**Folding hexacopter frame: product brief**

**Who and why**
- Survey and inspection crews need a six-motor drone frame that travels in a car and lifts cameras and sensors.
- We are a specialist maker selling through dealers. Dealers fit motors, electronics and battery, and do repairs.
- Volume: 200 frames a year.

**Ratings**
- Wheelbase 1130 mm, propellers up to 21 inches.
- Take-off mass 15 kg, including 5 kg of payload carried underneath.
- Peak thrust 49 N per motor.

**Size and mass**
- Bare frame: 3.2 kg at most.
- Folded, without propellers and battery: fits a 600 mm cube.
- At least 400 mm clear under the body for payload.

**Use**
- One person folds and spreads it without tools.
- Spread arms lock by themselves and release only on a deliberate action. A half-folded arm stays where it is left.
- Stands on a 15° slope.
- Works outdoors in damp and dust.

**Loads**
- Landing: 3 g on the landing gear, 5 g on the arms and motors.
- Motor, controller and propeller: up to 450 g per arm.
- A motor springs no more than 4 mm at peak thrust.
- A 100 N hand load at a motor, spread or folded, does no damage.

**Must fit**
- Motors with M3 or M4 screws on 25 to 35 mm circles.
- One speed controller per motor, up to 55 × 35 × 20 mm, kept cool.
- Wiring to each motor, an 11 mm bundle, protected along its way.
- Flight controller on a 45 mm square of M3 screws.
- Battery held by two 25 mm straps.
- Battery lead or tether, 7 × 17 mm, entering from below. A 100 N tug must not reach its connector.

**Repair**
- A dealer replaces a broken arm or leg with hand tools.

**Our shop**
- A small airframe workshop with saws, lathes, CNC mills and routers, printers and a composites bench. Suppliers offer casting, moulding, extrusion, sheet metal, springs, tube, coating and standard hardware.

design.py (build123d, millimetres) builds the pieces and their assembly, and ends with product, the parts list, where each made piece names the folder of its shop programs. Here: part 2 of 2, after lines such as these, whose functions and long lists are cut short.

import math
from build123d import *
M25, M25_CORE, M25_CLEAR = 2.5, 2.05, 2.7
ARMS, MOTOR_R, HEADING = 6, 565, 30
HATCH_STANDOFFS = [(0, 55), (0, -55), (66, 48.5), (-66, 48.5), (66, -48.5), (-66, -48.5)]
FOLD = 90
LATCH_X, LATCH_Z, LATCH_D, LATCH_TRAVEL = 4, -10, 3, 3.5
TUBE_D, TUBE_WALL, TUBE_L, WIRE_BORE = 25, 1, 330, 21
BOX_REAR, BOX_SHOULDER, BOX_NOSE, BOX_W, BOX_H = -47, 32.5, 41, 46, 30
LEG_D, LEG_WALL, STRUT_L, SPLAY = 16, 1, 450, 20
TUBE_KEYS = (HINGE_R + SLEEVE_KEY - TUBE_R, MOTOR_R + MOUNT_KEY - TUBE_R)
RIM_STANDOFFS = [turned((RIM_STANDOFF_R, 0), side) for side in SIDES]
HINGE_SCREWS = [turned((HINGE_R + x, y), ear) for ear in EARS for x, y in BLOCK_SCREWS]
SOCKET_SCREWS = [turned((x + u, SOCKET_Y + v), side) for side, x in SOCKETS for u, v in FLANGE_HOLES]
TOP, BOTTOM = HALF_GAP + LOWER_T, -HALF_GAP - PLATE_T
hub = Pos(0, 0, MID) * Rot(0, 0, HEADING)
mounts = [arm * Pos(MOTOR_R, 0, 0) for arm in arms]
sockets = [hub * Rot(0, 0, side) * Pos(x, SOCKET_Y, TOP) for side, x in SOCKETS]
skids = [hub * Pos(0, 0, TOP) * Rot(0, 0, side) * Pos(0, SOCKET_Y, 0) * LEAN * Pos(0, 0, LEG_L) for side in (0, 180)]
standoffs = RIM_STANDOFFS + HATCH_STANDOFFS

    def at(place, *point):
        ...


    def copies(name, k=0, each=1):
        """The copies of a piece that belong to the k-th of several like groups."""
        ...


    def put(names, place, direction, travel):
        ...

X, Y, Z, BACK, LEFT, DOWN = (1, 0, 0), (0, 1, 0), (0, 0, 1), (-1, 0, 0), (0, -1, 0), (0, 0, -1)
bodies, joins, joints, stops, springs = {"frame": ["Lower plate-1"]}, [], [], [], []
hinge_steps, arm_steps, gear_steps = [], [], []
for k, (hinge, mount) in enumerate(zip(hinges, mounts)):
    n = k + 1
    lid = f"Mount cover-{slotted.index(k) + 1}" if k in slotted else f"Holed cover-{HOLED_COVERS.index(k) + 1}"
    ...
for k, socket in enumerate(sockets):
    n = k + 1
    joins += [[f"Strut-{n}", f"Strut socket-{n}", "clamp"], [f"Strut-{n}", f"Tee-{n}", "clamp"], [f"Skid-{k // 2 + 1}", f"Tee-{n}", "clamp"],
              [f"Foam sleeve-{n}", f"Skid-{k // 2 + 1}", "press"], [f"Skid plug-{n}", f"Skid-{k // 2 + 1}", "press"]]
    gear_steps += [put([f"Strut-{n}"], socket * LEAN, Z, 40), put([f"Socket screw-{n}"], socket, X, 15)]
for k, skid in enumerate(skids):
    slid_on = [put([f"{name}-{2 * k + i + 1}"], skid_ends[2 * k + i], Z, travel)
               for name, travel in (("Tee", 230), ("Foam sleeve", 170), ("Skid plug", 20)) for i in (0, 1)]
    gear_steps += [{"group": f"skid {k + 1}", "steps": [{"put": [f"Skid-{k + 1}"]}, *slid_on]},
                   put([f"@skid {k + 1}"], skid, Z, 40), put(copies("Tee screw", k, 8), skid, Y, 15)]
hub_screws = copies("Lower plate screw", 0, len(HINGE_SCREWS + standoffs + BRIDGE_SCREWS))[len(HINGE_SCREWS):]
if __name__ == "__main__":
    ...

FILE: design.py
    order = [
        {"put": ["Lower plate-1"]},
        put(copies("Strut socket", 0, len(sockets)), hub, Z, 20), put(copies("Flange screw", 0, len(SOCKET_SCREWS)), hub, DOWN, 15),
        put(copies("Standoff", 0, len(standoffs)) + ["Lead bridge-1"], hub, DOWN, 20), put(hub_screws, hub, Z, 15),
        *hinge_steps,
        put(copies("Side panel", 0, ARMS), hub, DOWN, 50),
        put(["Upper plate-1"], hub, DOWN, 20), put(copies("Upper plate screw", 0, len(HINGE_SCREWS + RIM_STANDOFFS)), hub, DOWN, 15),
        put(["Hatch-1"], hub, DOWN, 20), put(copies("Hatch screw", 0, len(HATCH_STANDOFFS)), hub, DOWN, 15),
        *arm_steps, *gear_steps]

    def all_of(joint, value, numbers=range(1, ARMS + 1)):
        return {f"{joint} {n}": value for n in numbers}

    def made(folder, material, finish):
        return {"folder": folder, "material": material, "finish": finish}

    CARBON, LAMINATE = "carbon fibre", "phenolic laminate"  # SHEET gives the carbon's grade
    ALLOY, HARD_ALLOY, STAINLESS = "aluminium 6061-T6", "aluminium 7075-T6", "stainless steel 303"
    WEAVE, BLACK = "#2e2f31 plastic", "#161617 anodised aluminium"
    SCREW, LONG_SCREW, SMALL_SCREW = ({"bought": f"ISO4762 {size}", "finish": "stainless steel"} for size in ("M3x8", "M3x10", "M2.5x10"))

    # The frame is sold without motors, controllers, wiring or battery: it has no drives, supply rails or cables.
    # The buyer's wires run from each bay through the tube, its two guards and the block's tunnel into the hub.
    # A battery is strapped on the hatch; a payload tray, not in the kit, clamps on the four struts and so hangs from the lower plate.
    product = {
        "name": "Folding hexacopter frame, 1130 mm",
        "yearly": 200,
        "pieces": {
            "Lower plate": made("lower_plate", CARBON, WEAVE),
            "Upper plate": made("upper_plate", CARBON, WEAVE),
            "Hatch": made("hatch", CARBON, WEAVE),
            "Side panel": made("side_panel", CARBON, "#47484a plastic"),
            "Standoff": made("standoff", ALLOY, "#b3161c anodised aluminium"),
            "Lead bridge": made("lead_bridge", ALLOY, BLACK),
            "Hinge block": made("hinge_block", HARD_ALLOY, BLACK),
            "Hinge sleeve": made("hinge_sleeve", HARD_ALLOY, BLACK),
            "Pivot pin": made("pivot_pin", "alloy steel 42CrMo4", "nickel-plated steel"),
            "Latch button": made("latch_button", STAINLESS, "stainless steel"),
            "Latch spring": made("latch_spring", "stainless spring steel 301", "stainless steel"),
            "Motor mount": made("motor_mount", ALLOY, BLACK),
            "Wire guard": made("wire_guard", "acetal (POM)", "black plastic"),
            "Mount cover": made("mount_cover", LAMINATE, WEAVE),
            "Holed cover": made("holed_cover", LAMINATE, WEAVE),
            "Strut socket": made("strut_socket", ALLOY, BLACK),
            "Strut": made("strut", ALLOY, "#0c0c0d anodised aluminium"),
            "Tee": made("tee", ALLOY, "#3c3c3e anodised aluminium"),
            "Skid": made("skid", ALLOY, "#0c0c0d anodised aluminium"),
            "Foam sleeve": made("foam_sleeve", "foam", "#404042 foam"),
            "Skid plug": {"bought": "ribbed plug for a 14 mm bore, 19 mm head", "material": "LDPE", "finish": "#38383a plastic", "grams": 1},
            "Arm tube": {"bought": "roll-wrapped 3K carbon fibre tube 25 x 23 x 330, ground outside, 70 GPa", "material": "carbon fibre", "finish": "#3a3b3d plastic", "grams": 39,
                         "threads": [{"male": False, "d": M25, "pitch": 0.45, "from": [0, TUBE_D / 2, z], "to": [0, TUBE_D / 2 - TUBE_WALL, z]} for z in TUBE_KEYS]},
            "Pivot shim": {"bought": "brass shim washer 5.1 x 9 x 1", "material": "brass C260", "finish": "brass", "grams": 0.4},
            "Latch pin": {"bought": "hardened stainless dowel pin 3 m6 x 32, ISO 8734 C1", "material": "stainless steel 420", "finish": "stainless steel", "grams": 1.7},
            "Pivot washer": {"bought": "conical spring washer 3.2 x 7 x 0.6, DIN 6796", "material": "stainless spring steel 301", "finish": "stainless steel", "grams": 0.15},
            "Pivot screw": {"bought": "ISO4762 M3x6", "finish": "stainless steel"},
            "Set screw": {"bought": "ISO7380 M2.5x3", "finish": "blackened steel"},
            **dict.fromkeys(("Lower plate screw", "Upper plate screw", "Cover screw"), SCREW),
            **dict.fromkeys(("Sleeve screw", "Hatch screw", "Flange screw"), LONG_SCREW),
            **dict.fromkeys(("Collar screw", "Socket screw", "Tee screw"), SMALL_SCREW)},
        "bodies": bodies, "joins": joins, "joints": joints, "stops": stops, "springs": springs, "order": order,
        "tools": [{"on": "Lower plate-1", "at": at(hub, 0, 0, TOP), "payload_kg": 5}],
        "show": [
            {"move": all_of("latch", LATCH_TRAVEL), "seconds": 0.5},
            {"move": all_of("fold", FOLD, (1, 3, 5)), "seconds": 1.5},
            {"move": all_of("fold", FOLD, (2, 4, 6)), "seconds": 1.5},
            {"move": all_of("fold", 0), "seconds": 2},
            {"move": all_of("latch", 0), "seconds": 0.5}],
        "spec": {
            "grams": 2900,
            "size": [1205, None, None],
            "loads": [
                {"on": "Motor mount-1", "newtons": 49, "way": list(DOWN), "at": at(mounts[0], 0, 0, -BOX_H / 2)},  # peak thrust, twice that of hovering at 15 kg
                {"on": "Motor mount-1", "newtons": 27, "way": list(Z), "at": at(mounts[0], 0, 0, -BOX_H / 2)},  # arm and motor on the latch, landing at 5 g
                {"on": "Skid-1", "newtons": 74, "way": list(DOWN), "at": at(skids[0], 0, 0, LEG_D / 2)},  # standing at 15 kg
                {"on": "Skid-1", "newtons": 220, "way": list(DOWN), "at": at(skids[0], 0, 0, LEG_D / 2)}]},  # landing at 3 g
    }
